Hand-over after the visit to a panel processor who cuts and edges wood, stone, metal and glass.

Two men now carry each sheet from the stacks to the machines. He wants a four-leg gantry vacuum loader that straddles stacks and infeed tables. We would sell about 30 a year.

**Work**
- Sheets are 2,440 x 1,220 mm and up to 100 kg. Some are bowed or have a broken corner.
- The top sheet lies 200 to 1,250 mm above the floor. A carried sheet must pass over a full stack.
- The sheet's centre must reach a field 3.4 m across by 3.6 m along, with a quarter turn either way.
- Four sheets a minute, with 2.5 m of travel across and 800 mm of lift at each end. Placing within 2 mm.

**Room**
- Ducts hang at 3.2 m.
- The fenced cell is 7.5 m across by 8 m along, moving sheet included. The fence is his.
- A fork truck needs 4.6 m between the legs and 1.8 m under the side beams.
- The slab carries 3.5 t on M20 anchors and is 15 mm out of level.

**Supply and surroundings**
- 380 V three-phase, 8.25 kW of installed drives, air at 6 bar.
- Wood and stone dust, two shifts.

**Safety**
- With one vacuum circuit lost, the rest must still hold twice the sheet's weight.
- Nothing may fall on a power failure. After an air failure there must be time to set the sheet down.
- The emergency stop must bring a loaded machine to rest under control.

**Money:** works cost below 28,000 euros.

**Our shop:** a general machine builder's. We turn, mill up to 1.5 m long, grind beams up to 6 m, cut and bend sheet, weld and paint. Regular suppliers do castings, forgings, mouldings, extrusions, gears, heat treatment and plating.

## Design

### What hangs, and how fast it must move

I estimate the head at 85 kg, the turning unit at 50, the lifting gear at 126 and the carriage at 180. With the sheet, 541 kg runs along the bridge. The bridge adds 850 kg, so 1,391 kg runs along the side beams.

Four sheets a minute leaves 15 s each. At 1.4 m/s and 1.4 m/s², eased in over 0.25 s, 2.5 m takes 3.0 s. At 0.8 m/s and 3 m/s², 800 mm of lift takes 1.3 s. Two travels, four lifts and 2 s for gripping and releasing make 13.2 s.

### Lifting under a 3.2 m duct

A rigid ram needs about 1,200 mm of stroke. With a carried sheet at 1,400 mm, a head 500 mm high and a guide of 400 mm above that, the guide ends at 2,300 mm. The lowered ram must reach that far, so raised it would stand at 3,500 mm. It is out.

A telescope with two moving stages would fit. It needs four more profile rails and eight more blocks, all on machined columns. The cost aim rules it out.

I choose a folding arm that guides and a belt that carries. Two links of 1,200 mm swing between about 6 and 41 degrees below level, which gives 1,300 mm of lift. Their joints are eight stock flanged bearing units. The highest parts are the cable chain and its leads, at about 2,820 mm.

### Keeping the head level and plumb

Four rods, a pair beside each link, form parallelograms that keep elbow and head level. They leave the links free to take different angles, and the head would swing fore and aft. Two equal gears at the elbow stop that: module 4, 35 teeth, on pivots 140 mm apart. I estimate 500 N m through them at rest, or 500 / 0.07 = 7.1 kN at the teeth. They are hobbed from 42CrMo4 and induction-hardened.

The pair's 0.16 mm of backlash becomes up to 0.16 / 70 x 1,200 x sin 41° = 1.8 mm fore and aft at the wrist if the load on the teeth reverses. The control therefore holds the bridge to 1.4 m/s² while the head is low.

Carriage ramps twist the arm. Head, turning unit and sheet give 235 x 1.4 = 330 N, up to 2 m below the shoulder, so 660 N m. Open plates would be limp. Each link is a closed box of 4 mm sides and 3 mm covers, with bulkheads beside its bosses. Shear at the narrow end is about 9 MPa.

### The belt and its drum

Half the arm's weight hangs on the belt: 85 + 50 + 63 + 100 = 298 kg, or 2.9 kN. The 50 x 3 steel-cord belt breaks at 42 kN. At a winding radius of 73.5 mm the drum needs 215 N m, and 281 N m at 3 m/s². A 3 kW servo on a 35:1 reducer gives 250 N m rated and 400 peak. Its brake holds 16 x 35 = 560 N m. If the belt goes slack, a switch stops the lowering.

### Two girders, and stacked side beams

One 200 x 200 x 6 girder would sag 3.3 mm under the carriage and take all its pitching as twist. Two girders share the load and sag about half as much. Their rails, 880 mm apart, take the pitching as a couple. The carriage hangs beneath them, which keeps the machine low.

Each side beam carries up to 8.7 kN. A 300 x 200 x 6 tube alone would sag about 4 mm. Welded onto a 200 x 200 x 4 tube it sags 1.2 mm. Walls of 10 mm throughout would add some 750 kg and break the 3.5 t limit.

Post centres are 5,600 by 5,800 mm. Jack screws in the feet take up the sloping floor.

### Straight tracks without a long mill

The beams are longer than our mill. Having 120 beams a year milled outside works against the cost aim. Instead, bright flat bars are stitch-welded to the tubes, and the beam is straightened. Then 0.5 mm is ground off the bars in one clamping, and they are tapped. Profile rails and hardened racks screw onto them.

### Driving the travels and the turn

One motor with a cross shaft could drive the bridge. A 30 mm shaft 5.7 m long would lag 1.1 mm at the 40 N m of a ramp, over half of the placing tolerance. A thicker one would be stiff enough, but it needs couplings and bearings all along the bridge. Two synchronised servos need neither, so they drive the bridge.

| Axis | Needed | Rated | Peak |
|---|---|---|---|
| Bridge, 2 x 1.5 kW, 1.0 m/s | 1,391 x 1.4 = 1,950 N | 2,830 N | 7,090 N |
| Carriage, 1.5 kW, 1.4 m/s | 541 x 1.4 = 760 N | 710 N | 1,770 N |
| Turn, 0.75 kW, 90 degrees/s | 104 kg m² x 3.14 = 327 N m | 216 N m | 384 N m |

The carriage and the turn pass their rating only on ramps. The head turns in a crossed-roller bearing.

### Holding bowed and broken sheets

Eight 150 mm bellows cups follow a bowed sheet, and four flat 125 mm cups hold its corners. All are on sprung holders. The bellows cups stand at both ends of the four cross arms. Each of two vacuum circuits feeds four bellows and two flat cups, in opposite pairs about the sheet's middle. The ratings of one circuit add up to 4 x 600 + 2 x 415 = 3,230 N, against 981 N of weight. A flow valve shuts off a cup at a broken corner.

Non-return valves keep the vacuum, and a 7 litre receiver feeds the ejectors if the air fails. The head frame is slotted aluminium profile, sawn and drilled, which needs no tooling and lets cups be moved.

### How thirty a year are made

Castings would need patterns for 30 sets, so the structure is sawn tube and laser-cut S235 plate, welded and painted. Link bosses are honed after welding. The drum is turned from C45. Light plates on the head are 6061-T6. Servos, reducers, bearings, rails, racks and vacuum parts are bought. Felt pinions oil the racks.

### Leads, assembly and service

Drives and controls stand in a separate cabinet. Cables and air for the moving parts start at the far left post and pass through a chain on the left side beam. Those for the carriage and arm go on through a second chain before the front girder. Those for the wrist and head drop through the carriage and follow the arm under welded bows. Each servo lead is one length.

Posts and side beams come first, with their rails and racks, then the end ties, trucks, girders, carriage, arm, wrist, rods, belt and head. The rods have right and left threads, so the head is levelled in place. A bridge reducer lifts out with its pinion.

### Check against the brief

- **Sheet, 100 kg:** met; the hoist needs 215 of 250 N m at rest and 281 of 400 on ramps.
- **Stack heights:** met; cup faces run from 175 to 1,475 mm, so a carried sheet passes 225 mm above a full stack, less its thickness and bow.
- **Bowed sheets:** to be tested; the cups give 36 mm before the stop legs land. The buyer must say how far his sheets bow.
- **Field:** met; travel is 3,710 x 4,010 mm, ending 20 mm before the buffers. Crosswise, within about 1,300 mm of a post, the head would strike it, so the control bars those poses. The field's corners stay clear of them, 1,000 mm across and 955 mm along from the posts' faces, or √(1,000² + 955²) = 1,383 mm. A turning sheet sweeps 1,364 mm, so it must be turned farther in. At the very left end of travel, outside the field, even a lengthwise sheet must stay above the gussets at the posts' feet.
- **Quarter turn:** met, 90 degrees either way, outside those poses.
- **Four a minute:** 4.5 by calculation. Down to the lowest stack, creeping the last 75 mm at 100 mm/s adds 0.7 s, which leaves 60 / 13.9 = 4.3. Not shown until gripping and releasing are tested; they may take 3.1 s.
- **Placing within 2 mm:** to be tested; elbow backlash is the risk, up to 1.8 mm. Each arcminute of play in the turn's reducer adds 0.4 mm at a sheet's corner. All play must be added up before release.
- **Height:** met, about 2,820 of 3,200 mm.
- **Cell:** met; the turning sheet and elbow sweep about 6.5 x 6.85 m of 7.5 x 8.
- **Fork truck:** met; 5,120 mm between feet for 4,600, 2,015 mm under the beams for 1,800.
- **Mass:** about 3,000 kg estimated, 3,100 with a sheet, of the slab's 3,500; to be weighed.
- **Floor:** met; M20 anchor holes, and jack screws that reach 70 − 20 − 14.8 = 35 mm below a foot, for 15.
- **Power and air:** met; 3 x 1.5 + 3 + 0.75 = 8.25 kW, and 6 bar.
- **Dust, two shifts:** to be tested. The life of belt, arm bearings and elbow gears is still to be worked out.
- **One circuit lost:** met by estimate with a whole sheet; to be tested with a broken corner. The cups' ratings add up to 3.3 times the weight, but they share it evenly only in opposite pairs about the middle. If all give alike under a stiff sheet, each then carries 981 / 6 = 164 N, a margin of 415 / 164 = 2.5. With the first cross arm empty and two bellows cups inboard by the last, a lone corner cup would take about 270 N of its 415, a margin of 1.5 where 2 is asked. With that corner broken off, two bellows cups in line with the middle would carry it all, 981 / 2 = 490 N of 600 each. As the cups stand, I estimate 290 N on the bellows cup beside a broken corner, a margin of only 2.1.
- **Power failure:** missed. At rest, brakes and vacuum hold, but only while air lasts, and the cut may stop the compressor too. The hoist's brake needs a battery-fed release, worked from outside the fence, that also shorts the servo's windings, so that the sheet sinks slowly and does not drop. Whether the shorted servo can hold back the load's 215 / 35 = 6.1 N m must be checked first. To be tested at full speed with a loaded head low: I estimate that the arm's right-hand bearings, on the gear side, are then loaded beyond their static rating. They must be inspected afterwards. The arm needs larger bearings, sized for that load with a margin for shock; shafts and plates grow with them. At the elbow, flanges 137 mm wide already fill the 140 mm between pivots, so these must move apart and the gears must grow too.
- **Air failure:** setting-down time to be tested. The receiver gives no long hold. Calculate it first from the ejectors' air use; if it is too short, the receiver must grow.
- **Emergency stop:** missed, by estimate, until the arm has larger bearings; then to be tested. Set ramps keep it under control, but with the loaded head at the bottom I estimate 15 kN on the right-hand shoulder bearing, against a static rating of 15.3 kN. That leaves no margin, so the larger bearings must suit this stop too. The way is long: 1.0²/2.8 + 0.125 = 0.48 m for the bridge and 0.88 m for the carriage. The fence must allow for it.
- **Works cost:** not costed; to be set against the 28,000 euros before release. The folding arm, stock bearings, welded plate and ground seats serve it.

The model below still has the small arm bearings and elbow gears, and no brake release. All three changes must be in it before it is released.

design.py (build123d, millimetres) builds the pieces and their assembly, and ends with product, the parts list, where each made piece names the folder of its shop programs. Part 1 of 5:

FILE: design.py
"""Four-leg gantry panel loader with a folding lift arm and a turning vacuum head."""

import math
from collections import defaultdict
from contextlib import contextmanager

from build123d import *


def row(pitch, count, middle=0):
    return [middle + (k - (count - 1) / 2) * pitch for k in range(count)]


def grid(dx, dy, x=0, y=0):
    return [(u, v) for u in row(dx, 2, x) for v in row(dy, 2, y)]


def ring(d, count, start=0, x=0, y=0):
    turns = [math.radians(start + 360 * k / count) for k in range(count)]
    return [(x + d / 2 * math.cos(t), y + d / 2 * math.sin(t)) for t in turns]


# ---------------------------------------------------------------- standard parts
CLEAR = {4: 4.5, 5: 5.5, 6: 6.6, 8: 9, 10: 11, 12: 13.5, 16: 18}  # ISO 273, medium
PITCH = {4: 0.7, 5: 0.8, 6: 1, 8: 1.25, 10: 1.5, 12: 1.75, 14: 2, 16: 2, 20: 2.5}
CAP_HEAD = {4: (7, 3), 5: (8.5, 4), 6: (10, 5), 8: (13, 6), 10: (16, 8), 20: (30, 17)}  # ISO 4762: across, key
HEX_HEAD = {8: (13, 5.3), 10: (16, 6.4), 12: (18, 7.5), 14: (21, 8.8), 16: (24, 10)}  # ISO 4017: flats, height
NUT = {6: (10, 5.2), 16: (24, 14.8), 20: (30, 18)}  # ISO 4032: flats, height
THIN_NUT = {12: (18, 6), 20: (30, 10)}  # ISO 4035
WASHER = {8: (8.4, 16, 1.6), 12: (13, 24, 2.5), 16: (17, 30, 3)}  # ISO 7089: bore, across, thickness
HEAVY_WASHER = (8.4, 23, 4)  # DIN 6340: it bridges the slot of a profile
TOOTHED_WASHER = (6.4, 11, 0.7)  # DIN 6798 A, on the earth lugs
DOWEL_D, DOWEL_L, DOWEL_TIGHT = 8, 30, 0.01  # ISO 2338, m6; their holes are reamed through both pieces once these are set true
SLIP = 0.02  # play of a shaft or pilot in its H7 seat
SMALL_KEY, HUB_KEY = (8, 7, 40, 4, 3.3), (8, 7, 70, 4, 3.3)  # DIN 6885 A: width, height, length, depth in the shaft and in the hub
GEAR_KEY, LINK_KEY = (14, 9, 70, 5.5, 3.8), (14, 9, 125, 5.5, 3.8)
G18, G14 = 9.728, 13.157  # ISO 228 pipe threads
# Profile rails, ISO 12090: rail, its screws, block, the block's screws
RAIL_30 = dict(w=28, h=26, waist=20.5, pitch=80, screw=8, head=14, sink=12, top=45, gap=6, block_w=60, block_l=97.4, steel_l=70, holes=40, deep=10)
RAIL_25 = dict(w=23, h=22, waist=16.6, pitch=60, screw=6, head=11, sink=9, top=40, gap=5.5, block_w=48, block_l=84, steel_l=58, holes=35, deep=8)
# Helical rack and pinions, module 2
RACK, RACK_L, RACK_LINE, RACK_COUNT = 24, 1000, 22, 5
RACK_MODULE, RACK_TEETH, RACK_PLAY = 2, 150, 0.15
RACK_PITCH = RACK_L / RACK_TEETH
HELIX = math.acos(math.pi * RACK_MODULE / RACK_PITCH)
RACK_HOLE_PITCH, RACK_HOLE_UP, RACK_SINK = 125, 8, 7
RACK_HOLES = row(RACK_HOLE_PITCH, RACK_L // RACK_HOLE_PITCH)
RACK_RUN_HOLES = row(RACK_HOLE_PITCH, RACK_COUNT * len(RACK_HOLES))
SMALL_TEETH, LARGE_TEETH = 30, 60
SMALL_R, LARGE_R = (teeth * RACK_PITCH / (2 * math.pi) for teeth in (SMALL_TEETH, LARGE_TEETH))
PINION_HUB_D, PINION_L = 45, 50
OILER_STAND, OILER_PIN = 21, 14
END_WASHER_D, END_WASHER_T = 56, 4
# Planetary reducers, frame 115, and their servos, each with a spring brake
REDUCER_D, REDUCER_PILOT, REDUCER_CIRCLE = 115, 80, 100
REDUCER_SHAFT, REDUCER_COLLAR = 25, 15
REDUCER_RATED, REDUCER_PEAK, REDUCER_YIELD = 250, 400, 0.94  # N m at the output
REDUCER_REACH = REDUCER_COLLAR + PINION_L
REDUCER_FLANGE, REDUCER_FLANGE_T, FLANGE_CIRCLE = 164, 12, 148  # a flanged reducer is screwed on from the servo's side
CARRIAGE_SERVO = dict(name="Travel", side=130, length=174, pilot=110, circle=145, screw=8, shaft=22, reach=55, flange=12, torque=4.8,
                      gearbox="Carriage", reducer=120, ratio=10, flanged=False, output=PINION_L, key=SMALL_KEY)
BRIDGE_SERVO = dict(CARRIAGE_SERVO, gearbox="Bridge", flanged=True)
HOIST_SERVO = dict(BRIDGE_SERVO, name="Hoist", length=205, torque=9.55, gearbox="Hoist", reducer=130, ratio=35, output=80, key=HUB_KEY)
TURN_SERVO = dict(name="Turn", side=80, length=145, pilot=70, circle=90, screw=5, shaft=19, reach=35, flange=8, torque=2.39,
                  gearbox="Turn", reducer=150, ratio=100, flanged=False, output=80, key=HUB_KEY)
# Flanged bearing units
UCF207 = dict(name="Flanged bearing", bore=35, side=117, bolts=92, screw=12, bolt_l=30, flange=16, housing=34, hub=90, height=44.4, ring=46.1, width=42.9, track=58, middle=19, grub=5)
UCF209 = dict(name="Elbow bearing", bore=45, side=137, bolts=105, screw=14, bolt_l=35, flange=18, housing=38, hub=106, height=52.2, ring=56.8, width=49.2, track=70, middle=22, grub=8)
# Crossed roller bearing 80 x 165 x 22
SLEW_BORE, SLEW_D, SLEW_H, SLEW_TRACK, SLEW_SINK = 80, 165, 22, 124, 5.4
SLEW_INNER_HOLES, SLEW_OUTER_HOLES = ring(97, 10), ring(148, 10, 18)
# Rod end M20 x 1.5, ISO 12240-4
EYE_M, EYE_PITCH, EYE_BORE = 20, 1.5, 20
EYE_D, EYE_W, EYE_BALL, EYE_BALL_W, EYE_STUD, EYE_THREAD = 50, 18, 34.93, 25, 78, 47
BUFFER, HOIST_BUFFER = (50, 10, 28), (30, 8, 20)  # diameter and height, thread, stud
SWITCH_D, SWITCH_L, SWITCH_GAP = 12, 80, 3  # inductive switch M12 x 1
CLIP_BORE, CLIP_T, CLIP_W, CLIP_REACH = 20, 1.5, 15, 19  # cable clip
CLIP_MIDDLE = CLIP_BORE / 2 + CLIP_T + 0.5
LUG_T, LUG_MOUTH = 1, (22, 0, 3)  # earth lug
BOX_W, BOX_H, BOX_D, BOX_LUG = 150, 130, 80, 4
BOX_HOLES = grid(BOX_W + 24, 90)
BOX_GLANDS = [(y, z) for z in (26, 54) for y in row(26, 3)]  # on each side: along it, and above the back
SERVO_SOCKETS, SERVO_SOCKET_ROWS = row(28, 5), (24, 52)  # a place for each servo; a row for power, a row for the encoders

# ---------------------------------------------------------------- posts
SPAN_X, SPAN_Y = 5600, 5800
POST, POST_WALL, FLANGE_Z = 200, 6, 2000
BASE, BASE_T, ANCHOR_D, VENT_D = 480, 20, 22, 30
ANCHORS = grid(380, 380)  # for M20 floor anchors, which are the user's
JACKS = grid(170, 400) + grid(400, 170)
JACK_Z = 72
FLANGE_L, FLANGE_W, FLANGE_T = 470, 220, 15
FLANGE_BOLTS = grid(270, 120) + grid(410, 120)
POST_L = FLANGE_Z - FLANGE_T - BASE_T
GUSSET_FOOT, GUSSET_H, GUSSET_T, GUSSET_APART, GUSSET_TOE = 130, 320, 12, 80, 12
SERVICE_W, SERVICE_H, SERVICE_T, SERVICE_Z = 196, 980, 12, 1440  # plate behind the far left post
SERVICE_SERVO_Y, SERVICE_BOX_Y, SERVICE_EARTH_Y, SERVICE_AIR_Y, SERVICE_STOP_Y = 410, 90, -95, -180, -410
AIR_HOLES, STOP_HOLES = [(x, 40) for x in row(70, 2)], [(-20, -27), (20, 27)]

# ---------------------------------------------------------------- runways and ties
RUNWAY_W, RUNWAY_WALL, LOWER_WALL, CAP_T = 300, 6, 4, 6
RUNWAY_CLIPS, RUNWAY_CLIP_UP = row(1000, 5, -500), 53  # along the lower tube, and above its middle
RUNWAY_L = SPAN_Y + POST - 2 * CAP_T
RUNWAY_LOW = FLANGE_Z + FLANGE_T
RUNWAY_TOP = RUNWAY_LOW + 2 * POST
GROUND = 0.5  # seats, girder feet and the deck's lanes lose this after welding and straightening; they are ground, as no mill is as long
SEAT_W, RACK_SEAT_W, SEAT_T = 35, 20, 20 - GROUND  # rail and rack seats
X_RAIL_AT, X_RAIL_HOLES = 70, row(RAIL_30["pitch"], 66)
X_RAIL_L = RAIL_30["pitch"] * len(X_RAIL_HOLES)
X_PINION_AT = -50
X_RACK_BACK = X_PINION_AT + SMALL_R + RACK_LINE
STOP_T, RUNWAY_STOP, CARRIAGE_STOP = 25, (120, 100, 75), (60, 110, 85)  # width, height, height of the buffer
SWITCH_TAB_L, SWITCH_TAB_W, SWITCH_TAB_T, SWITCH_LANE = 68, 130, 12, 35
X_SWITCHES = row(3840, 2)
PAD_L, PAD_W, PAD_T, RISER_FOOT_W = 270, 200, 15, 190
PAD_BOLTS = [(x, y) for x in row(224, 2) + [0] for y in row(156, 2)]
TIE, TIE_WALL, TIE_TOP, TIE_CAP_T = 100, 3, 2635, 3
TIE_L = SPAN_X + POST - 2 * TIE_CAP_T
RISER_Z = RUNWAY_TOP + 2 * PAD_T
RISER_L = TIE_TOP - TIE - RISER_Z
RISER_GUSSET_FOOT, RISER_GUSSET_H, RISER_GUSSET_T, RISER_GUSSET_APART = 45, 185, 8, 120

# ---------------------------------------------------------------- bridge
BRIDGE_Y, BRIDGE_TRAVEL = -800, 4050
GIRDER_APART, GIRDER_L = 1000, 5828
TRUCK_L, TRUCK_T, TRUCK_IN, TRUCK_OUT = 1400, 20, -215, 150
TRUCK_Z = RUNWAY_TOP + SEAT_T + RAIL_30["top"]
FOOT_L, FOOT_W, FOOT_T = 280, 400, 20 - GROUND
FOOT_BOLTS, FOOT_DOWELS = grid(110, 320), [(0, y) for y in row(320, 2)]
GIRDER_GUSSET_FOOT, GIRDER_GUSSET_H, GIRDER_GUSSET_T, GIRDER_GUSSET_APART = 92, 186, 10, 210
GIRDER_Z = TRUCK_Z + TRUCK_T + FOOT_T
GIRDER_FRONT = BRIDGE_Y - GIRDER_APART / 2 - POST / 2
TRUCK_BLOCK_HOLES = [p for y in row(GIRDER_APART, 2) for p in grid(RAIL_30["holes"], RAIL_30["holes"], X_RAIL_AT, y)]
TRUCK_FOOT_HOLES, TRUCK_DOWELS = ([(x, y + v) for y in row(GIRDER_APART, 2) for x, v in pattern] for pattern in (FOOT_BOLTS, FOOT_DOWELS))
TRUCK_REDUCER_HOLES = ring(FLANGE_CIRCLE, 4, 0, X_PINION_AT)
TRUCK_OILER, TRUCK_SINK = (X_PINION_AT, 120), 9
TRUCK_CLAMPING = grid(200, 1000, -20)  # these holes hold the plate on the mill
CAM_L, CAM_W, CAM_T, CAM_SINK = 400, 25, 20, 7  # covers a slow-down switch from 305 before the bridge's buffer to 95 past it
CAM_HOLES = [-180, -70, 70, 180]
TRUCK_CAM = (-RUNWAY_W / 2 - SWITCH_LANE, 0)
TRUCK_CAM_HOLES = [(TRUCK_CAM[0], v) for v in CAM_HOLES[::3]]
Y_SEAT_T, Y_RAIL_APART, Y_RAIL_MIDDLE = 10 - GROUND, 880, -175
Y_RAIL_HOLES = row(RAIL_25["pitch"], 73)
Y_RAIL_L = RAIL_25["pitch"] * len(Y_RAIL_HOLES)
Y_RACK_Y, Y_RACK_BACK = GIRDER_FRONT + 30, GIRDER_Z - 13
Y_RACK_SEAT_H = 30
Y_RACK_SEAT_HOLE = GIRDER_Z - Y_RACK_BACK + RACK_HOLE_UP - Y_RACK_SEAT_H / 2
JUNCTION_X, LUBRICATOR_X, LUBRICATOR_HOLES = -2430, -2400, row(80, 2)
LUBRICATOR_UP, GIRDER_EARTH = 55, (JUNCTION_X - 60, -78)
GIRDER_CLIPS, GIRDER_CLIP_UP = row(800, 6), 41  # hold the leads behind the front girder

# ---------------------------------------------------------------- cable chains
CHAIN_W, CHAIN_H, CHAIN_PITCH, CHAIN_SIDE, CHAIN_TONGUE = 100, 66, 80, 10, 5
CHAIN_HOLE_AT, CHAIN_HOLES = 50, row(56, 2)
X_CHAIN, Y_CHAIN = dict(r=150, low=48, high=8), dict(r=200, low=46, high=8)  # bend radius, links in each run
X_TOW_L, X_TOW_W, X_TOW_T, X_TOW_HOLE = 240, 70, 20, 50
CHAIN_TOP = GIRDER_Z + POST + X_TOW_T  # underside of both upper runs
TRAY_L, TRAY_W, TRAY_H, TRAY_T, TRAY_R = 2340, 113, 48, 2, 4
TRAY_SUPPORTS, TRAY_SCREWS, TRAY_ANCHOR = row(980, 3), row(40, 2), 1130
Y_TRAYS, Y_CHAIN_Y = row(TRAY_L, 2, 300), GIRDER_FRONT - 75
X_TRAYS, X_CHAIN_OUT = row(TRAY_L, 2, -330), 75
Y_TRAY_Z, X_TRAY_Z = (CHAIN_TOP - 2 * chain["r"] - TRAY_T for chain in (Y_CHAIN, X_CHAIN))
STRAP_W, STRAP_T, STRAP_R, STRAP_FOOT, BRACKET_H = 65, 6, 8, 130, 110
HANGER_H = GIRDER_Z + POST - Y_TRAY_Z
HANGER_HOLES = grid(36, 134, 0, 100)  # across, and above the girder's underside
HANGERS = [x + u for x in Y_TRAYS for u in TRAY_SUPPORTS]

# ---------------------------------------------------------------- carriage; x and y count from the head's axis
HEAD_X, HEAD_Y, HEAD_ENDS = 1125, -1050, (-2000, 1750)
PLATE_T = 15
DECK_TOP = GIRDER_Z - Y_SEAT_T - RAIL_25["top"] + GROUND
DECK_Z = DECK_TOP - PLATE_T
DRIVE_T = 20
DRIVE_BACK = Y_RACK_Y - RACK / 2 + REDUCER_REACH - HEAD_Y
DECK_LEFT, DECK_RIGHT, DECK_BACK = -330, 230, 810
DECK_BAY, DECK_WINDOW = (-150, 70, 85), (330, 250, -50, 510)  # left, right, back; width, length, middle
DECK_LANES, DECK_LANE_W = row(Y_RAIL_APART, 2, BRIDGE_Y - HEAD_Y), 56  # the faces for the blocks
DECK_BLOCKS = [(x, y) for x in row(440, 2, (DECK_LEFT + DECK_RIGHT) / 2) for y in DECK_LANES]
DECK_BLOCK_HOLES = [p for x, y in DECK_BLOCKS for p in grid(RAIL_25["holes"], RAIL_25["holes"], x, y)]
DECK_CAM, CARRIAGE_SLOW = (280, GIRDER_FRONT + POST + SWITCH_LANE - HEAD_Y), 340  # the cam meets each slow-down switch so far before the buffers
RIB_H, RIB_T = 60, 10  # flush with the deck's ends, they meet the buffers' whole face
Y_PINION = (-70, Y_RACK_BACK - RACK_LINE - LARGE_R)
Y_OILERS = [(x, Y_RACK_BACK - RACK_LINE - SMALL_R) for x in row(240, 2, Y_PINION[0])]
DRIVE_TOP = GIRDER_Z - Y_RACK_SEAT_H - 6
DRIVE_OUTLINE = [(DECK_RIGHT, DRIVE_TOP), (-305, DRIVE_TOP), (DECK_LEFT, 2405), (-385, 2330), (-385, 2185), (-178, 2185), (-178, 2205), (130, 2205), (130, 2335), (DECK_RIGHT, 2390)]
COVER, COVER_AT, COVER_HOLES = (290, 75, 2), (-35, 2295), grid(266, 51)
DRIVE_BOX, DRIVE_EARTH = (-282, 2245), (-330, 2330)
IO_PLATE_W, IO_PLATE_T, IO_PLATE_NECK, IO_BOX = 200, 8, 100, (-280, 58, 2200)
TOW_POST, TOW_WALL, TOW_AT, TOW_T, TOW_FOOT = 40, 3, (-215, -40), 10, (120, 70, 8)
TOW_FOOT_HOLES = grid(96, 44)
TOW_W, TOW_TONGUE = 60, 180
TOW_POST_L = CHAIN_TOP - TOW_T - DECK_TOP - TOW_FOOT[2]
Y_CHAIN_BEND = Y_TRAYS[0] - TRAY_ANCHOR + CHAIN_HOLE_AT + Y_CHAIN["low"] * CHAIN_PITCH
X_CHAIN_BEND = X_TRAYS[1] + TRAY_ANCHOR - CHAIN_HOLE_AT - X_CHAIN["low"] * CHAIN_PITCH
TOW_REACH = Y_CHAIN_Y - HEAD_Y - TOW_AT[1]
TOW_HOLES = [(Y_CHAIN_BEND - Y_CHAIN["high"] * CHAIN_PITCH - CHAIN_HOLE_AT - HEAD_X - TOW_AT[0], TOW_REACH + v) for v in CHAIN_HOLES]

# ---------------------------------------------------------------- folding arm
LINK_L, LINK_ANGLE = 1200, 11
LIFT_UP, LIFT_DOWN = 200, 1100
LINK_W, LINK_ROOT_R, LINK_TIP_R, LINK_SIDE_T, LINK_COVER_T = 140, 65, 50, 4, 3
LINK_COVER_FROM, LINK_COVER_L, LINK_COVER_IN = 30, 1180, 5  # the covers run on over the elbow boss
ROOT_BULKHEAD, ELBOW_BULKHEAD = 38, 1158  # two plates close the box beside its bosses, against twist; their far faces from the root
LINK_TAPER = math.asin((LINK_ROOT_R - LINK_TIP_R) / LINK_L)
BOSS_D, BOSS_L, SHAFT_D, SHAFT_CLEAR = 60, 156, UCF207["bore"], 50
ELBOW_BOSS_D, ELBOW_SHAFT_D, ELBOW_CLEAR = 75, UCF209["bore"], 58
GEAR_MODULE, GEAR_TEETH, GEAR_PLAY, GEAR_W, GEAR_HUB_D, GEAR_HUB_L = 4, 35, 0.08, 45, 75, 30
GEAR_L, GEAR_KEY_TURNS = GEAR_W + GEAR_HUB_L, (0, 90)  # two keys, on which a gear goes one way only
GEAR_APART = GEAR_MODULE * GEAR_TEETH
GEAR_PHASE = 90 / GEAR_TEETH  # a quarter of a pitch from the first keyway, so that two equal gears mesh
PIVOT_Y, WRIST_PIVOT_Z = 150, 1770
LINK_RISE, LINK_RUN = (LINK_L * f(math.radians(LINK_ANGLE)) for f in (math.sin, math.cos))
ELBOW_Y, ELBOW_Z = PIVOT_Y + LINK_RUN, WRIST_PIVOT_Z + LINK_RISE + GEAR_APART / 2
SHOULDER_Z = 2 * ELBOW_Z - WRIST_PIVOT_Z
FORK_IN = 80
FORK_OUT = FORK_IN + PLATE_T
ROD_AHEAD, ROD_D, ROD_BORE, ROD_END_AT, ROD_TAP = 110, 30, 18, 45, 40
ROD_L = LINK_L - 2 * ROD_END_AT
ROD_TOMMY_D, ROD_TOMMY_AT = 6, 120  # a rod has a right and a left thread, and is turned to length by a bar in this hole
SHORT_SPACER_D, SHORT_SPACER, PIN_HOLE = 35, 7, EYE_BORE + 0.25
LONG_SPACER_D, LONG_SPACER = 50, 40  # a boss, welded all round to its cheek or elbow plate with a fillet of 8
SHORT_PIN, LONG_PIN = 70, 100  # the rods' screws, tightened to 200 N m
ELBOW_IN = FORK_OUT + SHORT_SPACER + EYE_BALL_W + LONG_SPACER
ELBOW_OUT = ELBOW_IN + PLATE_T
ELBOW_FRONT, ELBOW_BACK, ELBOW_H = -145, 85, 290
ELBOW_PIVOTS = [(0, z) for z in row(GEAR_APART, 2)]
WEB_H, WEB_T, WEB_AT, WEB_HOLE = 240, 10, 62, 70
ROOT_SHAFT_L = 284
BOW_D, BOW_W, BOW_H, BOW_R, BOWS = 5, 84, 25, 8, (380, 680)  # hold the cables to the far side of each link
GEAR_AT = ELBOW_OUT + UCF209["height"]
ELBOW_SHAFT = (-GEAR_AT - 2, GEAR_AT + GEAR_L - 0.5)
GEAR_KEY_AT = GEAR_AT + GEAR_L / 2 - 1

# ---------------------------------------------------------------- hoist
BELT_W, BELT_T, BELT_TURNS, BELT_STRANDS = 50, 3, 5, 17
DRUM_D, DRUM_FLANGE_D, DRUM_FLANGE_T, DRUM_W = 120, 160, 6, 52
DRUM_HUB_D, DRUM_LEFT, DRUM_SET_AT = 56, -62, -47
DRUM_POCKET, DRUM_POCKET_R, DRUM_FLOOR, BELT_BAR_T, BELT_BAR_HOLES = 26, 5.5, 42, 6, row(28, 2)
COIL_R = DRUM_D / 2 + BELT_TURNS * BELT_T
DRUM_AT = (-180, 2250)
BELT_Y = DRUM_AT[0] + COIL_R - BELT_T / 2
KEEPER_D, KEEPER_TAP, KEEPER_GAP = 20, 22, 1.5  # three bars, nearer to the flanges than the belt is thick, keep a slack belt on its drum
KEEPERS = [ring(DRUM_FLANGE_D + 2 * KEEPER_GAP + KEEPER_D, 1, turn, *DRUM_AT)[0] for turn in (-16, 225, 135)]
AXLE_IN, AXLE_END = 57, -ROOT_SHAFT_L / 2
CHEEK_OUTLINE = [(DRIVE_BACK, 2160), (-100, 2160), (-70, 2180), (110, 2180), (340, 2290), (340, DECK_Z), (85, DECK_Z), (85, 2345), (DRIVE_BACK, 2345)]
CHEEK_BUFFER = (-25, 2180)
SHOULDER, SHOULDER_PIN = (PIVOT_Y, SHOULDER_Z), (PIVOT_Y - ROD_AHEAD, SHOULDER_Z - GEAR_APART)
LIFT_SLOW, LIFT_SWITCH_Y = 100, 320  # the upper link's edge passes a slow-down switch so far before each end of the lift
LIFT_EDGES = [math.asin((LINK_RISE - lift / 2) / LINK_L) + LINK_TAPER for lift in (LIFT_UP - LIFT_SLOW, LIFT_SLOW - LIFT_DOWN)]
LIFT_SWITCHES = [(LIFT_SWITCH_Y, round(SHOULDER_Z + LINK_ROOT_R / math.cos(edge) - (LIFT_SWITCH_Y - PIVOT_Y) * math.tan(edge))) for edge in LIFT_EDGES]

# ---------------------------------------------------------------- wrist
WRIST_Z, WRIST_BASE_T, WRIST_BASE_W, WRIST_FRONT, WRIST_BACK, WRIST_LAND = 1640, 20, 210, -135, 215, 10
WRIST_FLOOR = WRIST_Z + WRIST_BASE_T
WRIST_OUTLINE = [(WRIST_FRONT, WRIST_FLOOR), (WRIST_BACK, WRIST_FLOOR), (WRIST_BACK, 1835), (85, 1945), (-70, 1945), (WRIST_FRONT, 1850)]
WRIST_PIVOT, WRIST_PIN = (PIVOT_Y, WRIST_PIVOT_Z), (PIVOT_Y - ROD_AHEAD, WRIST_PIVOT_Z + GEAR_APART)
SLEW_SEAT, SLEW_RELIEF_D, SLEW_RELIEF, WRIST_SINK_D, WRIST_SINK = 2, 130, 3.5, 17, 14
WRIST_CLAMPING = grid(100, 290, 0, -25)  # these holes hold the base on the mill
WRIST_CLIP, HEAD_CLIP = (0, 1709), (-170, 0)  # the loop for the head's turn hangs between these
WRIST_REDUCER_HOLES = ring(REDUCER_CIRCLE, 4, 45)
ANCHOR_Z, ANCHOR_LOW, ANCHOR_H, ANCHOR_W, ANCHOR_T = 1755, 75, 185, 158.4, 25
ANCHOR_PIN = (BELT_Y, ANCHOR_Z + 35)  # it swings on two shoulder screws, in the belt's plane
GROOVE_W, GROOVE_DEEP = BELT_W + 0.6, (ANCHOR_T + BELT_T) / 2
SLACK_SWITCH = (-102, 1870)  # looks at the anchor's edge; on a slack belt the anchor tips forward and leaves it
SHOULDER_SCREW = (10, 30, 8, 13)  # ISO 7379: shoulder and its length, thread and its length
ANCHOR_SEAT = 14  # each shoulder stands so deep in a bored seat of the anchor, and its thread only holds it there
CLAMP_SIDE, CLAMP_T, CLAMP_Z = 100, 35, 1885
CLAMP_HOLES = [(x, z) for x in row(72, 2) for z in row(34, 3)]
WEDGE_R, WEDGE_L, WEDGE_T, WEDGE_ANGLE, BELT_TAIL = 15, 90, BELT_W / 2, 12, 120  # the belt is looped round two wedges, which its load draws into the clamp
WEDGE_AT = (-WEDGE_L / 2, BELT_T + WEDGE_R - GROOVE_DEEP)  # the middle of their round end, from the middle of the clamp's face

# ---------------------------------------------------------------- head
HEAD_ANGLE, HEAD_TURN = -5, 90
HUB_Z, HUB_D, HUB_FLANGE, HUB_NECK, HUB_SPIGOT, HUB_PILOT, HUB_PILOT_L, HUB_SINK_D, HUB_SINK = 1595, 150, 20, 112, 17, 50, 4, 10, 8
HUB_SHOULDER = WRIST_Z + SLEW_SEAT - SLEW_H - HUB_Z
HUB_NOSE_D, HUB_NOSE_L = 48, 35  # reaches through the head plate, for the length of the key
HUB_BOLTS = ring(132, 5, 18)
TURN_STOP_R, TURN_OVERRUN, TURN_PIN_D, TURN_PIN_L, TURN_PIN_TAP = 110, 4, 20, 35, 22  # two pins on the head meet a sleeved one under the wrist
SLEEVE_D, SLEEVE_BORE, SLEEVE_L = 30, 19, 30
TURN_PIN_ANGLE = HEAD_TURN + TURN_OVERRUN + 2 * math.degrees(math.asin((TURN_PIN_D + SLEEVE_D) / (4 * TURN_STOP_R)))
TURN_PINS = [ring(2 * TURN_STOP_R, 1, 90 + side * TURN_PIN_ANGLE)[0] for side in (-1, 1)]
TURN_SWITCH_R, TURN_SLOW, TURN_CAM_ANGLE = 133, 25, 32  # a cam on the head meets a slow-down switch in the wrist so many degrees before each end
TURN_CAM_W, TURN_CAM_T, TURN_CAM_SCREWS = 16, 8, row(20, 2)
TURN_CAMS = row(2 * (HEAD_TURN - TURN_SLOW) + TURN_CAM_ANGLE, 2, -90)
TURN_CAM_HOLES = [ring(2 * TURN_SWITCH_R, 1, turn)[0] for turn in TURN_CAM_SCREWS]
HEAD_CAM_HOLES = [ring(2 * TURN_SWITCH_R, 1, cam + turn)[0] for cam in TURN_CAMS for turn in TURN_CAM_SCREWS]
PROFILE, CORE_D, SLOT, SLOT_LIP, SLOT_DEEP, SLOT_W = 40, 6.8, 8.2, 4.5, 12.2, 20  # slotted profile 40, slot 8
BEAM_APART, BEAM_L, BEAM_TOP = 460, 2100, HUB_Z - PLATE_T
BEAM_ENDS = row(BEAM_L - PROFILE, 2)
HEAD_PLATE = (BEAM_APART + PROFILE, 300)
HEAD_PLATE_HOLES = [(x, y) for x in row(BEAM_APART, 2) for y in row(80, 4)]
ARM_L, ARMS, ARM_TOP = 770, row(620, 4), BEAM_TOP - 2 * PROFILE
ANGLE_W, ANGLE_H, ANGLE_T, ANGLE_SCREW = 38, 78, 6, 22  # a cast bracket at each crossing of beam and arm
SIDE_APART, SIDE_L, SIDE_TOP = 720, 2320, ARM_TOP - PROFILE
CUP_PLATE_T, CUP_THREAD, CUP_PITCH, CUP_STROKE = 10, 20, 1.5, 40
BELLOWS_D, BELLOWS_H, BELLOWS_X, PAD_CUP_D, PAD_CUP_H, CORNER = 150, 80, 405, 125, 40, (500, 1120)
BELLOWS_FOLD = 20  # to the ribs inside, so that a hanging sheet stays 16 under the legs' feet
CORNER_OUT, RISER_PIPE = 80, (20, 45)  # the corner plates reach out to a second hole, for wider sheets; the black pipe on each corner stem
LEG_W, LEG_T, LEG_L, LEG_Z, LEG_Y, LEG_SCREWS = 40, 15, 250, 1326, 1035, row(23, 2)  # lands on the stack before the cups go solid
LEG_TAP = 27
RUBBER_FOOT_STUD_D = 30  # diameter at the product
RUBBER_FOOT_STUD_D2 = 25.2  # diameter at the floor
RUBBER_FOOT_STUD_H = 15  # height of the foot, without the stud
RUBBER_FOOT_STUD_STUD = 8  # stud thread: M
RUBBER_FOOT_STUD_L = 20  # stud length
RUBBER_FOOT_STUD_PLATE = 2  # plate thickness
CUP_PLATE_HOLES = [(x, 0) for x in row(40, 2, -75)]
CORNER_PLATE_HOLES = [(SIDE_APART / 2 - CORNER[0], y) for y in row(40, 2)]
STEM_D, STEM_FOOT, STEM_SPRING, BUSH_HEAD, BUSH_L, STEM_NUT = 12, 25, 110, 10, 24, 16
STEM_L = STEM_FOOT + STEM_SPRING + BUSH_HEAD + BUSH_L + STEM_NUT
TOUCH_Y, TOUCH_Z, TOUCH_L, TOUCH_BAR, TOUCH_TRAVEL = -650, 1195, 1300, 20, 120
BALL_BUSH_D, BALL_BUSH_L = 21, 57  # long linear ball bush for a 12 shaft
GUIDE_L, GUIDE_W, GUIDE_H, GUIDE_HOLES, GUIDE_SWITCH = 94, 30, 62, row(74, 2), 21
GUIDE_FLOOR, GUIDE_CLEAR, GUIDE_TAP = 4, 13, 24
DROP_D, DROP_L, COLLAR_D, COLLAR_H = 12, SIDE_TOP - TOUCH_Z - TOUCH_BAR, 28, 11
DROP_RODS = row(SIDE_APART - PROFILE - GUIDE_W, 2)
VACUUM_Y, VACUUM_PLATE, VACUUM_PLATE_T = 560, (BEAM_APART + PROFILE, 400), 6
VACUUM_PLATE_HOLES = grid(BEAM_APART, 340)
VALVES, AIR_LINE = [(-160, y) for y in row(95, 4)], 10  # for each zone a blow-off and a suction valve
EJECTORS, FILTERS = ([(x, y + v) for _, y in VALVES[1::2]] for x, v in ((0, 0), (190, AIR_LINE)))
VALVE_HOLES, EJECTOR_HOLES, FILTER_HOLES = [(x, -13) for x in row(45.5, 2)], [(x, 0) for x in row(60, 2)], [(0, y) for y in row(66, 2)]
MANIFOLD_Y, MANIFOLD_L, MANIFOLD_H, MANIFOLD_HOLES, MANIFOLD_PORTS = -640, 280, 30, row(250, 2), row(30, 6, 15)
MANIFOLD_SWITCH, MANIFOLD_INLET = -95, (PROFILE, 105, 12)
FLOW_VALVE = (14, 29)  # one on each port shuts off a cup that is open to the air
RECEIVER_D, RECEIVER_L, RECEIVER_FOOT, RECEIVER_Y, RECEIVER_HOLES = 160, 450, 10, 100, grid(110, 170)  # keeps the ejectors going if the air fails
HEAD_BOX, HEAD_BOX_Y, HEAD_BOX_OUT, HEAD_BOX_LUG, HEAD_BOX_HOLES = (110, 150, 110), 260, 45, 6, row(174, 2)
DISTRIBUTOR, DISTRIBUTOR_HOLES, DISTRIBUTOR_PORTS = (100, -165), [(x, 0) for x in row(184, 2)], row(22, 8)

X, Y, Z = Vector(1, 0, 0), Vector(0, 1, 0), Vector(0, 0, 1)
STANDING = (Align.CENTER, Align.CENTER, Align.MIN)
HANGING = (Align.CENTER, Align.CENTER, Align.MAX)


# ================================================================ shared features
def on(origin, z=Z, x=None):
    """A place with its z along z, and its x along x."""
    return Plane(origin=origin, x_dir=x or (Y if abs(z.X) > 0.9 else X), z_dir=z).location


def holes(places, d, depth=None):
    """Through holes, or flat-bottomed ones of that depth."""
    with Locations(*places):
        if depth:
            Cylinder(d / 2, depth, align=HANGING, mode=Mode.SUBTRACT)
        else:
            Hole(d / 2)


def drilled(places, d, depth):
    """Blind holes that end in a drill's point; each place's z looks out of its hole."""
    with Locations(*places):
        Cylinder(d / 2, depth, align=HANGING, mode=Mode.SUBTRACT)
        with Locations((0, 0, -depth)):
            Cone(0, d / 2, 0.2 * d, align=HANGING, mode=Mode.SUBTRACT)


def turned(outline):
    """A round piece from its half section, given as (diameter, z)."""
    with BuildPart() as piece:
        with BuildSketch(Plane.XZ):
            Polygon(*[(d / 2, z) for d, z in outline], align=None)
        revolve(axis=Axis.Z)
    return piece.part


def hexagon(flats, height, z=0):
    with BuildPart() as piece:
        with BuildSketch(Plane.XY.offset(z)):
            RegularPolygon(flats / 2, 6, major_radius=False)
        extrude(amount=height)
    return piece.part


def box_tube(w, h, wall, length):
    """Cold-formed hollow section, EN 10219, along x."""
    with BuildPart() as tube:
        with BuildSketch(Plane.YZ):
            RectangleRounded(w, h, 2 * wall)
            RectangleRounded(w - 2 * wall, h - 2 * wall, wall, mode=Mode.SUBTRACT)
        extrude(amount=length / 2, both=True)
    return tube.part


def gusset(foot, height, t):
    """Its square corner is cut off to clear the seam under it."""
    with BuildPart() as plate:
        with BuildSketch():
            Polygon((GUSSET_TOE, 0), (foot, 0), (foot, GUSSET_TOE), (GUSSET_TOE, height), (0, height), (0, GUSSET_TOE), align=None)
        extrude(amount=t)
    return plate.part


def panel(w, h, t, corner=5):
    with BuildPart() as plate:
        with BuildSketch():
            RectangleRounded(w, h, corner)
        extrude(amount=t)
    return plate.part


def seat(w, t, length, places, thread, y=0):
    """Bright flat bar. All seats of a beam are faced in one clamping after welding, and then tapped in line."""
    with BuildPart() as bar:
        Box(length, w, t, align=STANDING)
        holes([(x, y) for x in places], thread)
    return bar.part


def strap(height):
    """An angle bent from flat: the back of its leg lies on x = 0, the top of its foot on z = 0."""
    with BuildPart() as piece:
        with BuildSketch(Plane.XZ):
            with BuildLine():
                FilletPolyline((STRAP_T, height), (STRAP_T, 0), (STRAP_FOOT, 0), radius=STRAP_R)
                FilletPolyline((0, height), (0, -STRAP_T), (STRAP_FOOT, -STRAP_T), radius=STRAP_R + STRAP_T)
                Line((0, height), (STRAP_T, height))
                Line((STRAP_FOOT, 0), (STRAP_FOOT, -STRAP_T))
            make_face()
        extrude(amount=STRAP_W / 2, both=True)
    return piece.part


def hub_keyway(bore, key, z0, z1):
    with Locations((0, 0, z0)):
        Box(bore / 2 + key[4], key[0], z1 - z0, align=(Align.MIN, Align.CENTER, Align.MIN), mode=Mode.SUBTRACT)


def key_solid(key):
    with BuildPart() as piece:
        with BuildSketch():
            SlotOverall(key[2], key[0])
        extrude(amount=key[1])
    return piece.part


def key_place(shaft, key, z):
    return on((shaft / 2 - key[3], 0, z), X, Z)


def teeth(count, r, module, pressure, play, phase):
    """The face of a wheel with involute teeth; one is centred at the angle phase."""
    base, root, tip = r * math.cos(pressure), r - 1.25 * module, r + module
    involute = lambda a: math.tan(a) - a
    half = lambda at: (math.pi * r / count - play) / (2 * r) + involute(pressure) - involute(math.acos(min(base / at, 1)))
    start = max(base, root)
    edges = []
    for k in range(count):
        point = lambda at, side, k=k: Vector(at, 0).rotate(Axis.Z, phase + 360 * k / count + side * math.degrees(half(at)))
        for side in (-1, 1):
            edges.append(Edge.make_three_point_arc(*(point(at, side) for at in (start, r - 0.2 * module, tip))))
            if start > root:
                edges.append(Edge.make_line(point(root, side), point(start, side)))
        edges += [Edge.make_line(point(tip, -1), point(tip, 1)), Edge.make_line(point(root, 1), point(root, -1, k + 1))]
    return Face(Wire(edges))


def profile_outline(cells):
    """Outline of a slotted profile, one cell wide and one or two cells high."""
    face, lip, floor = PROFILE / 2, PROFILE / 2 - SLOT_LIP, PROFILE / 2 - SLOT_DEEP
    half = [(SLOT / 2, face), (SLOT / 2, lip), (SLOT_W / 2, lip), (SLOT_W / 2, SLOT_W / 2 + 3), (floor - 3, floor)]
    groove, corner = half + [(-u, v) for u, v in half[::-1]], [(1.5 - face, face), (-face, face - 1.5)]
    middles, points = row(PROFILE, cells), []
    for turn, centres in ((0, middles[-1:]), (90, middles[::-1]), (180, middles[:1]), (270, middles)):
        for k, centre in enumerate(centres):
            for p in groove + (corner if k == len(centres) - 1 else []):
                q = Vector(p).rotate(Axis.Z, turn)
                points.append((round(q.X, 3), round(q.Y + centre, 3)))
    return points


PROFILE_VOID = [(16, -6), (16, 6), (9, 6), (4, 13), (-4, 13), (-9, 6), (-16, 6), (-16, -6), (-9, -6), (-4, -13), (4, -13), (9, -6)]


def profile(cells, length):
    with BuildPart() as bar:
        with BuildSketch(Plane.YZ):
            Polygon(*profile_outline(cells), align=None)
            holes_at = [(0, z) for z in row(PROFILE, cells)]
            with Locations(*holes_at):
                Circle(CORE_D / 2, mode=Mode.SUBTRACT)
            if cells == 2:
                Polygon(*PROFILE_VOID, align=None, mode=Mode.SUBTRACT)
        extrude(amount=length / 2, both=True)
    return bar.part


def shifted(points, by):
    return [(x + by[0], y + by[1]) for x, y in points]


def bearing_bolts(size, *centres):
    return [p for x, y in centres for p in grid(size["bolts"], size["bolts"], x, y)]


def bearing_dowels(size, turn, *centres):
    """A pair that is the same from either side; turn: the way that the grease nipple points."""
    pair = [Vector(22 - size["bolts"] / 2, v).rotate(Axis.Z, turn) for v in row(size["bolts"] + 8, 2)]
    return [(x + p.X, y + p.Y) for x, y in centres for p in pair]


def bearing_holes(size, clear, turn, *centres):
    holes(centres, clear)
    holes(bearing_bolts(size, *centres), size["screw"])
    holes(bearing_dowels(size, turn, *centres), DOWEL_D)


# ================================================================ posts
def make_base_plate():
    with BuildPart() as plate:
        add(panel(BASE, BASE, BASE_T))
        holes(ANCHORS, ANCHOR_D)
        holes(JACKS, 16)
        Hole(VENT_D / 2)  # vents the tube
    return plate.part


def make_post_tube():
    return box_tube(POST, POST, POST_WALL, POST_L)


def make_post_gusset():
    return gusset(GUSSET_FOOT, GUSSET_H, GUSSET_T)


def make_post_flange():
    with BuildPart() as plate:
        add(panel(FLANGE_L, FLANGE_W, FLANGE_T))
        holes(FLANGE_BOLTS, CLEAR[16])
    return plate.part


SERVICE_M6 = [(v, u + SERVICE_BOX_Y) for u, v in BOX_HOLES] + shifted(BOX_HOLES, (0, SERVICE_SERVO_Y)) + shifted(AIR_HOLES, (0, SERVICE_AIR_Y)) + [(0, SERVICE_EARTH_Y)]
SERVICE_M4 = shifted(STOP_HOLES, (0, SERVICE_STOP_Y))


def make_service_plate():
    with BuildPart() as plate:
        add(panel(SERVICE_W, SERVICE_H, SERVICE_T))
        holes(SERVICE_M6, 6)
        holes(SERVICE_M4, 4)
    return plate.part


# ================================================================ runways and ties
TUBE_VENT_D, TUBE_VENT_IN = 6, 400  # lets the air out in welding


def vent_place(length, side):
    return on((length / 2 - TUBE_VENT_IN, 0, -side / 2), -Z)


RUNWAY_CLIP_HOLES = [on((x, POST / 2, RUNWAY_CLIP_UP), Y, -X) for x in RUNWAY_CLIPS]


def make_lower_runway_tube():
    with BuildPart() as tube:
        add(box_tube(POST, POST, LOWER_WALL, RUNWAY_L))
        drilled([vent_place(RUNWAY_L, POST)], TUBE_VENT_D, 2 * LOWER_WALL)
        drilled(RUNWAY_CLIP_HOLES, 4, 2 * LOWER_WALL)
    return tube.part


UPPER_VENT = vent_place(RUNWAY_L, POST) * Pos(0, 120)


def make_upper_runway_tube():
    with BuildPart() as tube:
        add(box_tube(RUNWAY_W, POST, RUNWAY_WALL, RUNWAY_L))
        drilled([UPPER_VENT], TUBE_VENT_D, 2 * RUNWAY_WALL)
    return tube.part


def make_runway_cap():
    with BuildPart() as plate:
        with BuildSketch():
            Rectangle(POST, POST, align=(Align.CENTER, Align.MIN))
            with Locations((0, 1.5 * POST)):
                RectangleRounded(RUNWAY_W, POST, 5)
        extrude(amount=CAP_T)
    return plate.part


def make_runway_gusset():
    return gusset(GUSSET_FOOT, POST - 4, GUSSET_T)


def make_runway_rail_seat():
    return seat(SEAT_W, SEAT_T, X_RAIL_L, X_RAIL_HOLES, 8)


def make_runway_rack_seat():
    return seat(RACK_SEAT_W, SEAT_T, RACK_COUNT * RACK_L, RACK_RUN_HOLES, 6)


def stop_plate(w, h, hole):
    with BuildPart() as plate:
        with BuildSketch():
            Rectangle(w, h, align=(Align.CENTER, Align.MIN))
        extrude(amount=STOP_T)
        chamfer(plate.edges().filter_by(Axis.Z).group_by(Axis.Y)[-1], w / 6)
        holes([(0, hole)], BUFFER[1])
    return plate.part


def make_end_stop():
    return stop_plate(*RUNWAY_STOP)


def make_carriage_stop():
    return stop_plate(*CARRIAGE_STOP)


def make_switch_tab():
    with BuildPart() as plate:
        Box(SWITCH_TAB_L, SWITCH_TAB_W, SWITCH_TAB_T, align=(Align.MIN, Align.CENTER, Align.MIN))
        fillet(plate.edges().filter_by(Axis.Z).group_by(Axis.X)[-1], 10)
        holes([(SWITCH_LANE, 0)], SWITCH_D)
    return plate.part


def make_riser_pad():
    with BuildPart() as plate:
        add(panel(PAD_L, PAD_W, PAD_T))
        holes(PAD_BOLTS, 12)
    return plate.part


def make_riser_foot():
    with BuildPart() as plate:
        add(panel(PAD_L, RISER_FOOT_W, PAD_T))
        holes(PAD_BOLTS, CLEAR[12])
        Hole(VENT_D / 2)
    return plate.part


def make_riser_tube():
    return box_tube(POST, TIE, TIE_WALL, RISER_L)


def make_riser_gusset():
    return gusset(RISER_GUSSET_FOOT, RISER_GUSSET_H, RISER_GUSSET_T)


def make_tie_tube():
    with BuildPart() as tube:
        add(box_tube(TIE, TIE, TIE_WALL, TIE_L))
        drilled([vent_place(TIE_L, TIE)], TUBE_VENT_D, 2 * TIE_WALL)
    return tube.part


def make_tie_cap():
    return panel(TIE, TIE, TIE_CAP_T, 2 * TIE_WALL)


# ================================================================ bridge
def make_truck_plate():
    with BuildPart() as plate:
        with Locations(((TRUCK_IN + TRUCK_OUT) / 2, 0)):
            add(panel(TRUCK_OUT - TRUCK_IN, TRUCK_L, TRUCK_T))
        holes([(X_PINION_AT, 0)], REDUCER_PILOT)
        holes(TRUCK_REDUCER_HOLES, 8)
        holes(TRUCK_FOOT_HOLES, 16)
        holes(TRUCK_DOWELS, DOWEL_D)
        holes([TRUCK_OILER], 10)
        holes(TRUCK_CAM_HOLES, 6)
        holes(TRUCK_CLAMPING, CLEAR[8])
        with Locations(*[(x, y, TRUCK_T) for x, y in TRUCK_BLOCK_HOLES]):
            CounterBoreHole(CLEAR[8] / 2, RAIL_30["head"] / 2, TRUCK_SINK)
    return plate.part


def make_switch_cam():
    with BuildPart() as bar:
        Box(CAM_L, CAM_W, CAM_T, align=STANDING)
        with Locations(*[(x, 0, CAM_T) for x in CAM_HOLES]):
            CounterBoreHole(CLEAR[6] / 2, RAIL_25["head"] / 2, CAM_SINK)
    return bar.part


GIRDER_FACE_HOLES = [(x + u, v - POST / 2) for x in HANGERS for u, v in HANGER_HOLES] + shifted(BOX_HOLES, (JUNCTION_X, 0)) + [GIRDER_EARTH]
GIRDER_M6 = [on((x, -POST / 2, z), -Y) for x, z in GIRDER_FACE_HOLES] + [on((LUBRICATOR_X + u, POST / 2, LUBRICATOR_UP), Y) for u in LUBRICATOR_HOLES]
GIRDER_CLIP_HOLES = [on((x, POST / 2, GIRDER_CLIP_UP), Y, -X) for x in GIRDER_CLIPS]


def make_front_girder():
    with BuildPart() as tube:
        add(box_tube(POST, POST, POST_WALL, GIRDER_L))
        drilled(GIRDER_M6, 6, 2 * POST_WALL)
        drilled(GIRDER_CLIP_HOLES, 4, 2 * POST_WALL)
    return tube.part


def make_rear_girder():
    with BuildPart() as tube:
        add(box_tube(POST, POST, POST_WALL, GIRDER_L))
        drilled([vent_place(GIRDER_L, POST)], TUBE_VENT_D, 2 * POST_WALL)
    return tube.part


def make_girder_cap():
    return panel(POST, POST, CAP_T, 2 * POST_WALL)


def make_girder_foot():
    with BuildPart() as plate:
        add(panel(FOOT_L, FOOT_W, FOOT_T))
        holes(FOOT_BOLTS, CLEAR[16])
        holes(FOOT_DOWELS, DOWEL_D)
    return plate.part


def make_girder_gusset():
    return gusset(GIRDER_GUSSET_FOOT, GIRDER_GUSSET_H, GIRDER_GUSSET_T)


def make_girder_rail_seat():
    return seat(SEAT_W, Y_SEAT_T, Y_RAIL_L, Y_RAIL_HOLES, 6)


def make_girder_rack_seat():
    return seat(Y_RACK_SEAT_H, SEAT_T, RACK_COUNT * RACK_L, RACK_RUN_HOLES, 6, Y_RACK_SEAT_HOLE)


TRAY_HOLES = [(x, y) for x in TRAY_SUPPORTS for y in TRAY_SCREWS] + [(x, y) for x in row(2 * TRAY_ANCHOR, 2) for y in CHAIN_HOLES]

def make_chain_tray():
    with BuildPart() as tray:
        with BuildSketch(Plane.YZ):
            with Locations((0, TRAY_H)):
                RectangleRounded(TRAY_W, 2 * TRAY_H, TRAY_R + TRAY_T)
                RectangleRounded(TRAY_W - 2 * TRAY_T, 2 * (TRAY_H - TRAY_T), TRAY_R, mode=Mode.SUBTRACT)
                Rectangle(TRAY_W, TRAY_H, align=(Align.CENTER, Align.MIN), mode=Mode.SUBTRACT)
        extrude(amount=TRAY_L / 2, both=True)
        holes(TRAY_HOLES, CLEAR[6])
    return tray.part


HANGER_FOOT_HOLES = [(GIRDER_FRONT - Y_CHAIN_Y + u, 0) for u in TRAY_SCREWS]
HANGER_LEG_HOLES = [(u, GIRDER_Z - Y_TRAY_Z + v) for u, v in HANGER_HOLES]
BRACKET_HOLES = [(X_CHAIN_OUT + u, 0) for u in TRAY_SCREWS]


def make_tray_hanger():
    with BuildPart() as hanger:
        add(strap(HANGER_H))
        holes(HANGER_FOOT_HOLES, 6)
        holes([on((0, u, v), X) for u, v in HANGER_LEG_HOLES], CLEAR[6])
    return hanger.part


def make_tray_bracket():
    with BuildPart() as bracket:
        add(strap(BRACKET_H))
        holes(BRACKET_HOLES, 6)
    return bracket.part


X_TOW_HOLES = [(u, 0) for u in CHAIN_HOLES]


def make_bridge_tow_plate():
    with BuildPart() as plate:
        with Locations((X_TOW_L / 2 - X_TOW_HOLE, 0)):
            add(panel(X_TOW_L, X_TOW_W, X_TOW_T))
        holes(X_TOW_HOLES, 6)
    return plate.part


def make_end_washer():
    with BuildPart() as washer:
        Cylinder(END_WASHER_D / 2, END_WASHER_T, align=STANDING)
        Hole(CLEAR[10] / 2)
    return washer.part


# ================================================================ carriage and hoist
DECK_M8 = shifted(TOW_FOOT_HOLES, TOW_AT)
DECK_M6 = [(DECK_CAM[0] + u, DECK_CAM[1]) for u in CAM_HOLES[:2]]


def make_carriage_deck():
    left, right, back = DECK_BAY
    with BuildPart() as deck:
        with BuildSketch():
            Polygon((DECK_LEFT, DRIVE_BACK), (left, DRIVE_BACK), (left, back), (right, back), (right, DRIVE_BACK), (DECK_RIGHT, DRIVE_BACK), (DECK_RIGHT, DECK_BACK), (DECK_LEFT, DECK_BACK), align=None)
            with Locations(DECK_WINDOW[2:]):
                RectangleRounded(*DECK_WINDOW[:2], 40, mode=Mode.SUBTRACT)
        extrude(amount=PLATE_T)
        fillet([e for e in deck.edges().filter_by(Axis.Z) if abs(e.center().Y - back) < 1], 10)
        with Locations(*[((DECK_LEFT + DECK_RIGHT) / 2, y, PLATE_T) for y in DECK_LANES]):
            Box(DECK_RIGHT - DECK_LEFT, DECK_LANE_W, GROUND, align=HANGING, mode=Mode.SUBTRACT)
        holes(DECK_BLOCK_HOLES, CLEAR[6])
        holes(DECK_M8, 8)
        holes(DECK_M6, 6)
    return deck.part


RIB_L = DECK_BACK - DRIVE_BACK


def make_deck_rib():
    with BuildPart() as rib:
        Box(RIB_L, RIB_H, RIB_T, align=(Align.MIN, Align.MAX, Align.MIN))
        chamfer(rib.edges().filter_by(Axis.Z).group_by(Axis.X)[-1].sort_by(Axis.Y)[0], RIB_H / 2)
    return rib.part


DRIVE_REDUCER_HOLES = ring(REDUCER_CIRCLE, 4, 45, *Y_PINION)
DRIVE_M6 = shifted(BOX_HOLES, DRIVE_BOX) + shifted(COVER_HOLES, COVER_AT) + [DRIVE_EARTH]


def make_drive_plate():
    with BuildPart() as plate:
        with BuildSketch() as outline:
            Polygon(*DRIVE_OUTLINE, align=None)
            fillet(outline.vertices(), 10)
        extrude(amount=DRIVE_T)
        holes([Y_PINION], REDUCER_PILOT)
        holes(DRIVE_REDUCER_HOLES, CLEAR[10])
        holes(Y_OILERS, 10)
        holes(DRIVE_M6, 6)
    return plate.part


def make_front_cover():
    with BuildPart() as plate:
        add(panel(*COVER))
        holes(COVER_HOLES, CLEAR[6])
    return plate.part


def cheek():
    with BuildPart() as plate:
        with BuildSketch():
            Polygon(*CHEEK_OUTLINE, align=None)
        extrude(amount=PLATE_T)
        bearing_holes(UCF207, SHAFT_CLEAR, -90, SHOULDER)
        holes([SHOULDER_PIN], EYE_BORE)
        holes(KEEPERS, CLEAR[8])
        drilled([CHEEK_BUFFER_HOLE], HOIST_BUFFER[1], CHEEK_BUFFER_DEPTH)
    return plate.part


CHEEK_BUFFER_HOLE, CHEEK_BUFFER_DEPTH = on((*CHEEK_BUFFER, PLATE_T / 2), -Y), 27
HOIST_HOLES = ring(FLANGE_CIRCLE, 4, 0, *DRUM_AT)


def make_left_cheek():
    with BuildPart() as plate:
        add(cheek())
        bearing_holes(UCF207, SHAFT_CLEAR, -90, DRUM_AT)
    return plate.part


def make_right_cheek():
    with BuildPart() as plate:
        add(cheek())
        holes([DRUM_AT], REDUCER_PILOT)
        holes(HOIST_HOLES, 8)
        holes(LIFT_SWITCHES, SWITCH_D)
    return plate.part


def make_box_plate():
    with BuildPart() as plate:
        with BuildSketch():
            RectangleRounded(IO_PLATE_W, BOX_H, 5)
            with Locations((IO_PLATE_W / 2 - IO_PLATE_NECK / 2 - 20, 0)):
                Rectangle(IO_PLATE_NECK, DECK_Z - IO_BOX[2], align=(Align.CENTER, Align.MIN))
        extrude(amount=IO_PLATE_T)
        holes(BOX_HOLES, 6)
    return plate.part


def make_tow_foot():
    with BuildPart() as plate:
        add(panel(*TOW_FOOT))
        holes(TOW_FOOT_HOLES, CLEAR[8])
        Hole(TUBE_VENT_D / 2)
    return plate.part


def make_tow_post():
    return box_tube(TOW_POST, TOW_POST, TOW_WALL, TOW_POST_L)


def make_carriage_tow_plate():
    with BuildPart() as plate:
        with BuildSketch() as outline:
            with Locations((0, TOW_W / 2)):
                Rectangle(TOW_W, TOW_W / 2 - TOW_REACH, align=(Align.CENTER, Align.MAX))
            with Locations((-TOW_W / 2, TOW_REACH)):
                Rectangle(TOW_TONGUE + TOW_W / 2, CHAIN_W, align=(Align.MIN, Align.CENTER))
            fillet(outline.vertices(), 8)
        extrude(amount=TOW_T)
        holes(TOW_HOLES, 6)
    return plate.part


DRUM_RIGHT = FORK_OUT - REDUCER_COLLAR
DRUM_OUTLINE = [(DRUM_HUB_D, DRUM_LEFT), (DRUM_HUB_D, -DRUM_W / 2 - DRUM_FLANGE_T), (DRUM_FLANGE_D, -DRUM_W / 2 - DRUM_FLANGE_T), (DRUM_FLANGE_D, -DRUM_W / 2), (DRUM_D, -DRUM_W / 2),
                (DRUM_D, DRUM_W / 2), (DRUM_FLANGE_D, DRUM_W / 2), (DRUM_FLANGE_D, DRUM_W / 2 + DRUM_FLANGE_T), (DRUM_HUB_D, DRUM_W / 2 + DRUM_FLANGE_T), (DRUM_HUB_D, DRUM_RIGHT)]
DRUM_POCKET_PLACE = on((0, DRUM_FLOOR, 0), Y, Z)
DRUM_SET_PLACE = on((0, -DRUM_HUB_D / 2, DRUM_SET_AT), -Y)
DRUM_TAP_DEPTH = 17


def bore_outline(d, z0, z1, lead=1):
    """A bore from z1 back to z0, with a lead-in at each mouth."""
    return [(d + 2 * lead, z1), (d, z1 - lead), (d, z0 + lead), (d + 2 * lead, z0)]


def make_hoist_drum():
    with BuildPart() as drum:
        add(turned(DRUM_OUTLINE + bore_outline(REDUCER_SHAFT, DRUM_LEFT, DRUM_RIGHT)))
        hub_keyway(REDUCER_SHAFT, HUB_KEY, DRUM_LEFT, DRUM_RIGHT)
        with BuildSketch(Plane(DRUM_POCKET_PLACE)):  # takes the belt's end and its bar
            RectangleRounded(DRUM_W, DRUM_POCKET, DRUM_POCKET_R)
        extrude(amount=DRUM_D / 2, mode=Mode.SUBTRACT)
        drilled([DRUM_POCKET_PLACE * Pos(u, 0) for u in BELT_BAR_HOLES], 6, DRUM_TAP_DEPTH)
        with Locations(DRUM_SET_PLACE):
            Cylinder(5, DRUM_HUB_D / 2, align=HANGING, mode=Mode.SUBTRACT)
    return drum.part


def make_belt_bar():
    with BuildPart() as bar:
        add(panel(BELT_W - 4, DRUM_POCKET - 2 * BELT_T - 2, BELT_BAR_T, 3))
        holes([(u, 0) for u in BELT_BAR_HOLES], CLEAR[6])
    return bar.part


KEEPER_ENDS = [on((0, 0, way * FORK_IN), Z * way) for way in (-1, 1)]


def make_belt_keeper():
    with BuildPart() as bar:
        Cylinder(KEEPER_D / 2, 2 * FORK_IN)
        drilled(KEEPER_ENDS, 8, KEEPER_TAP)
    return bar.part


AXLE_OUTLINE = [(SHAFT_D - 2, AXLE_END), (SHAFT_D - SLIP, AXLE_END + 1), (SHAFT_D - SLIP, DRUM_LEFT), (REDUCER_SHAFT - SLIP, DRUM_LEFT), (REDUCER_SHAFT - SLIP, DRUM_LEFT + AXLE_IN - 1), (REDUCER_SHAFT - 2, DRUM_LEFT + AXLE_IN)]


def make_drum_axle():
    return turned([(0, AXLE_END), *AXLE_OUTLINE, (0, DRUM_LEFT + AXLE_IN)])
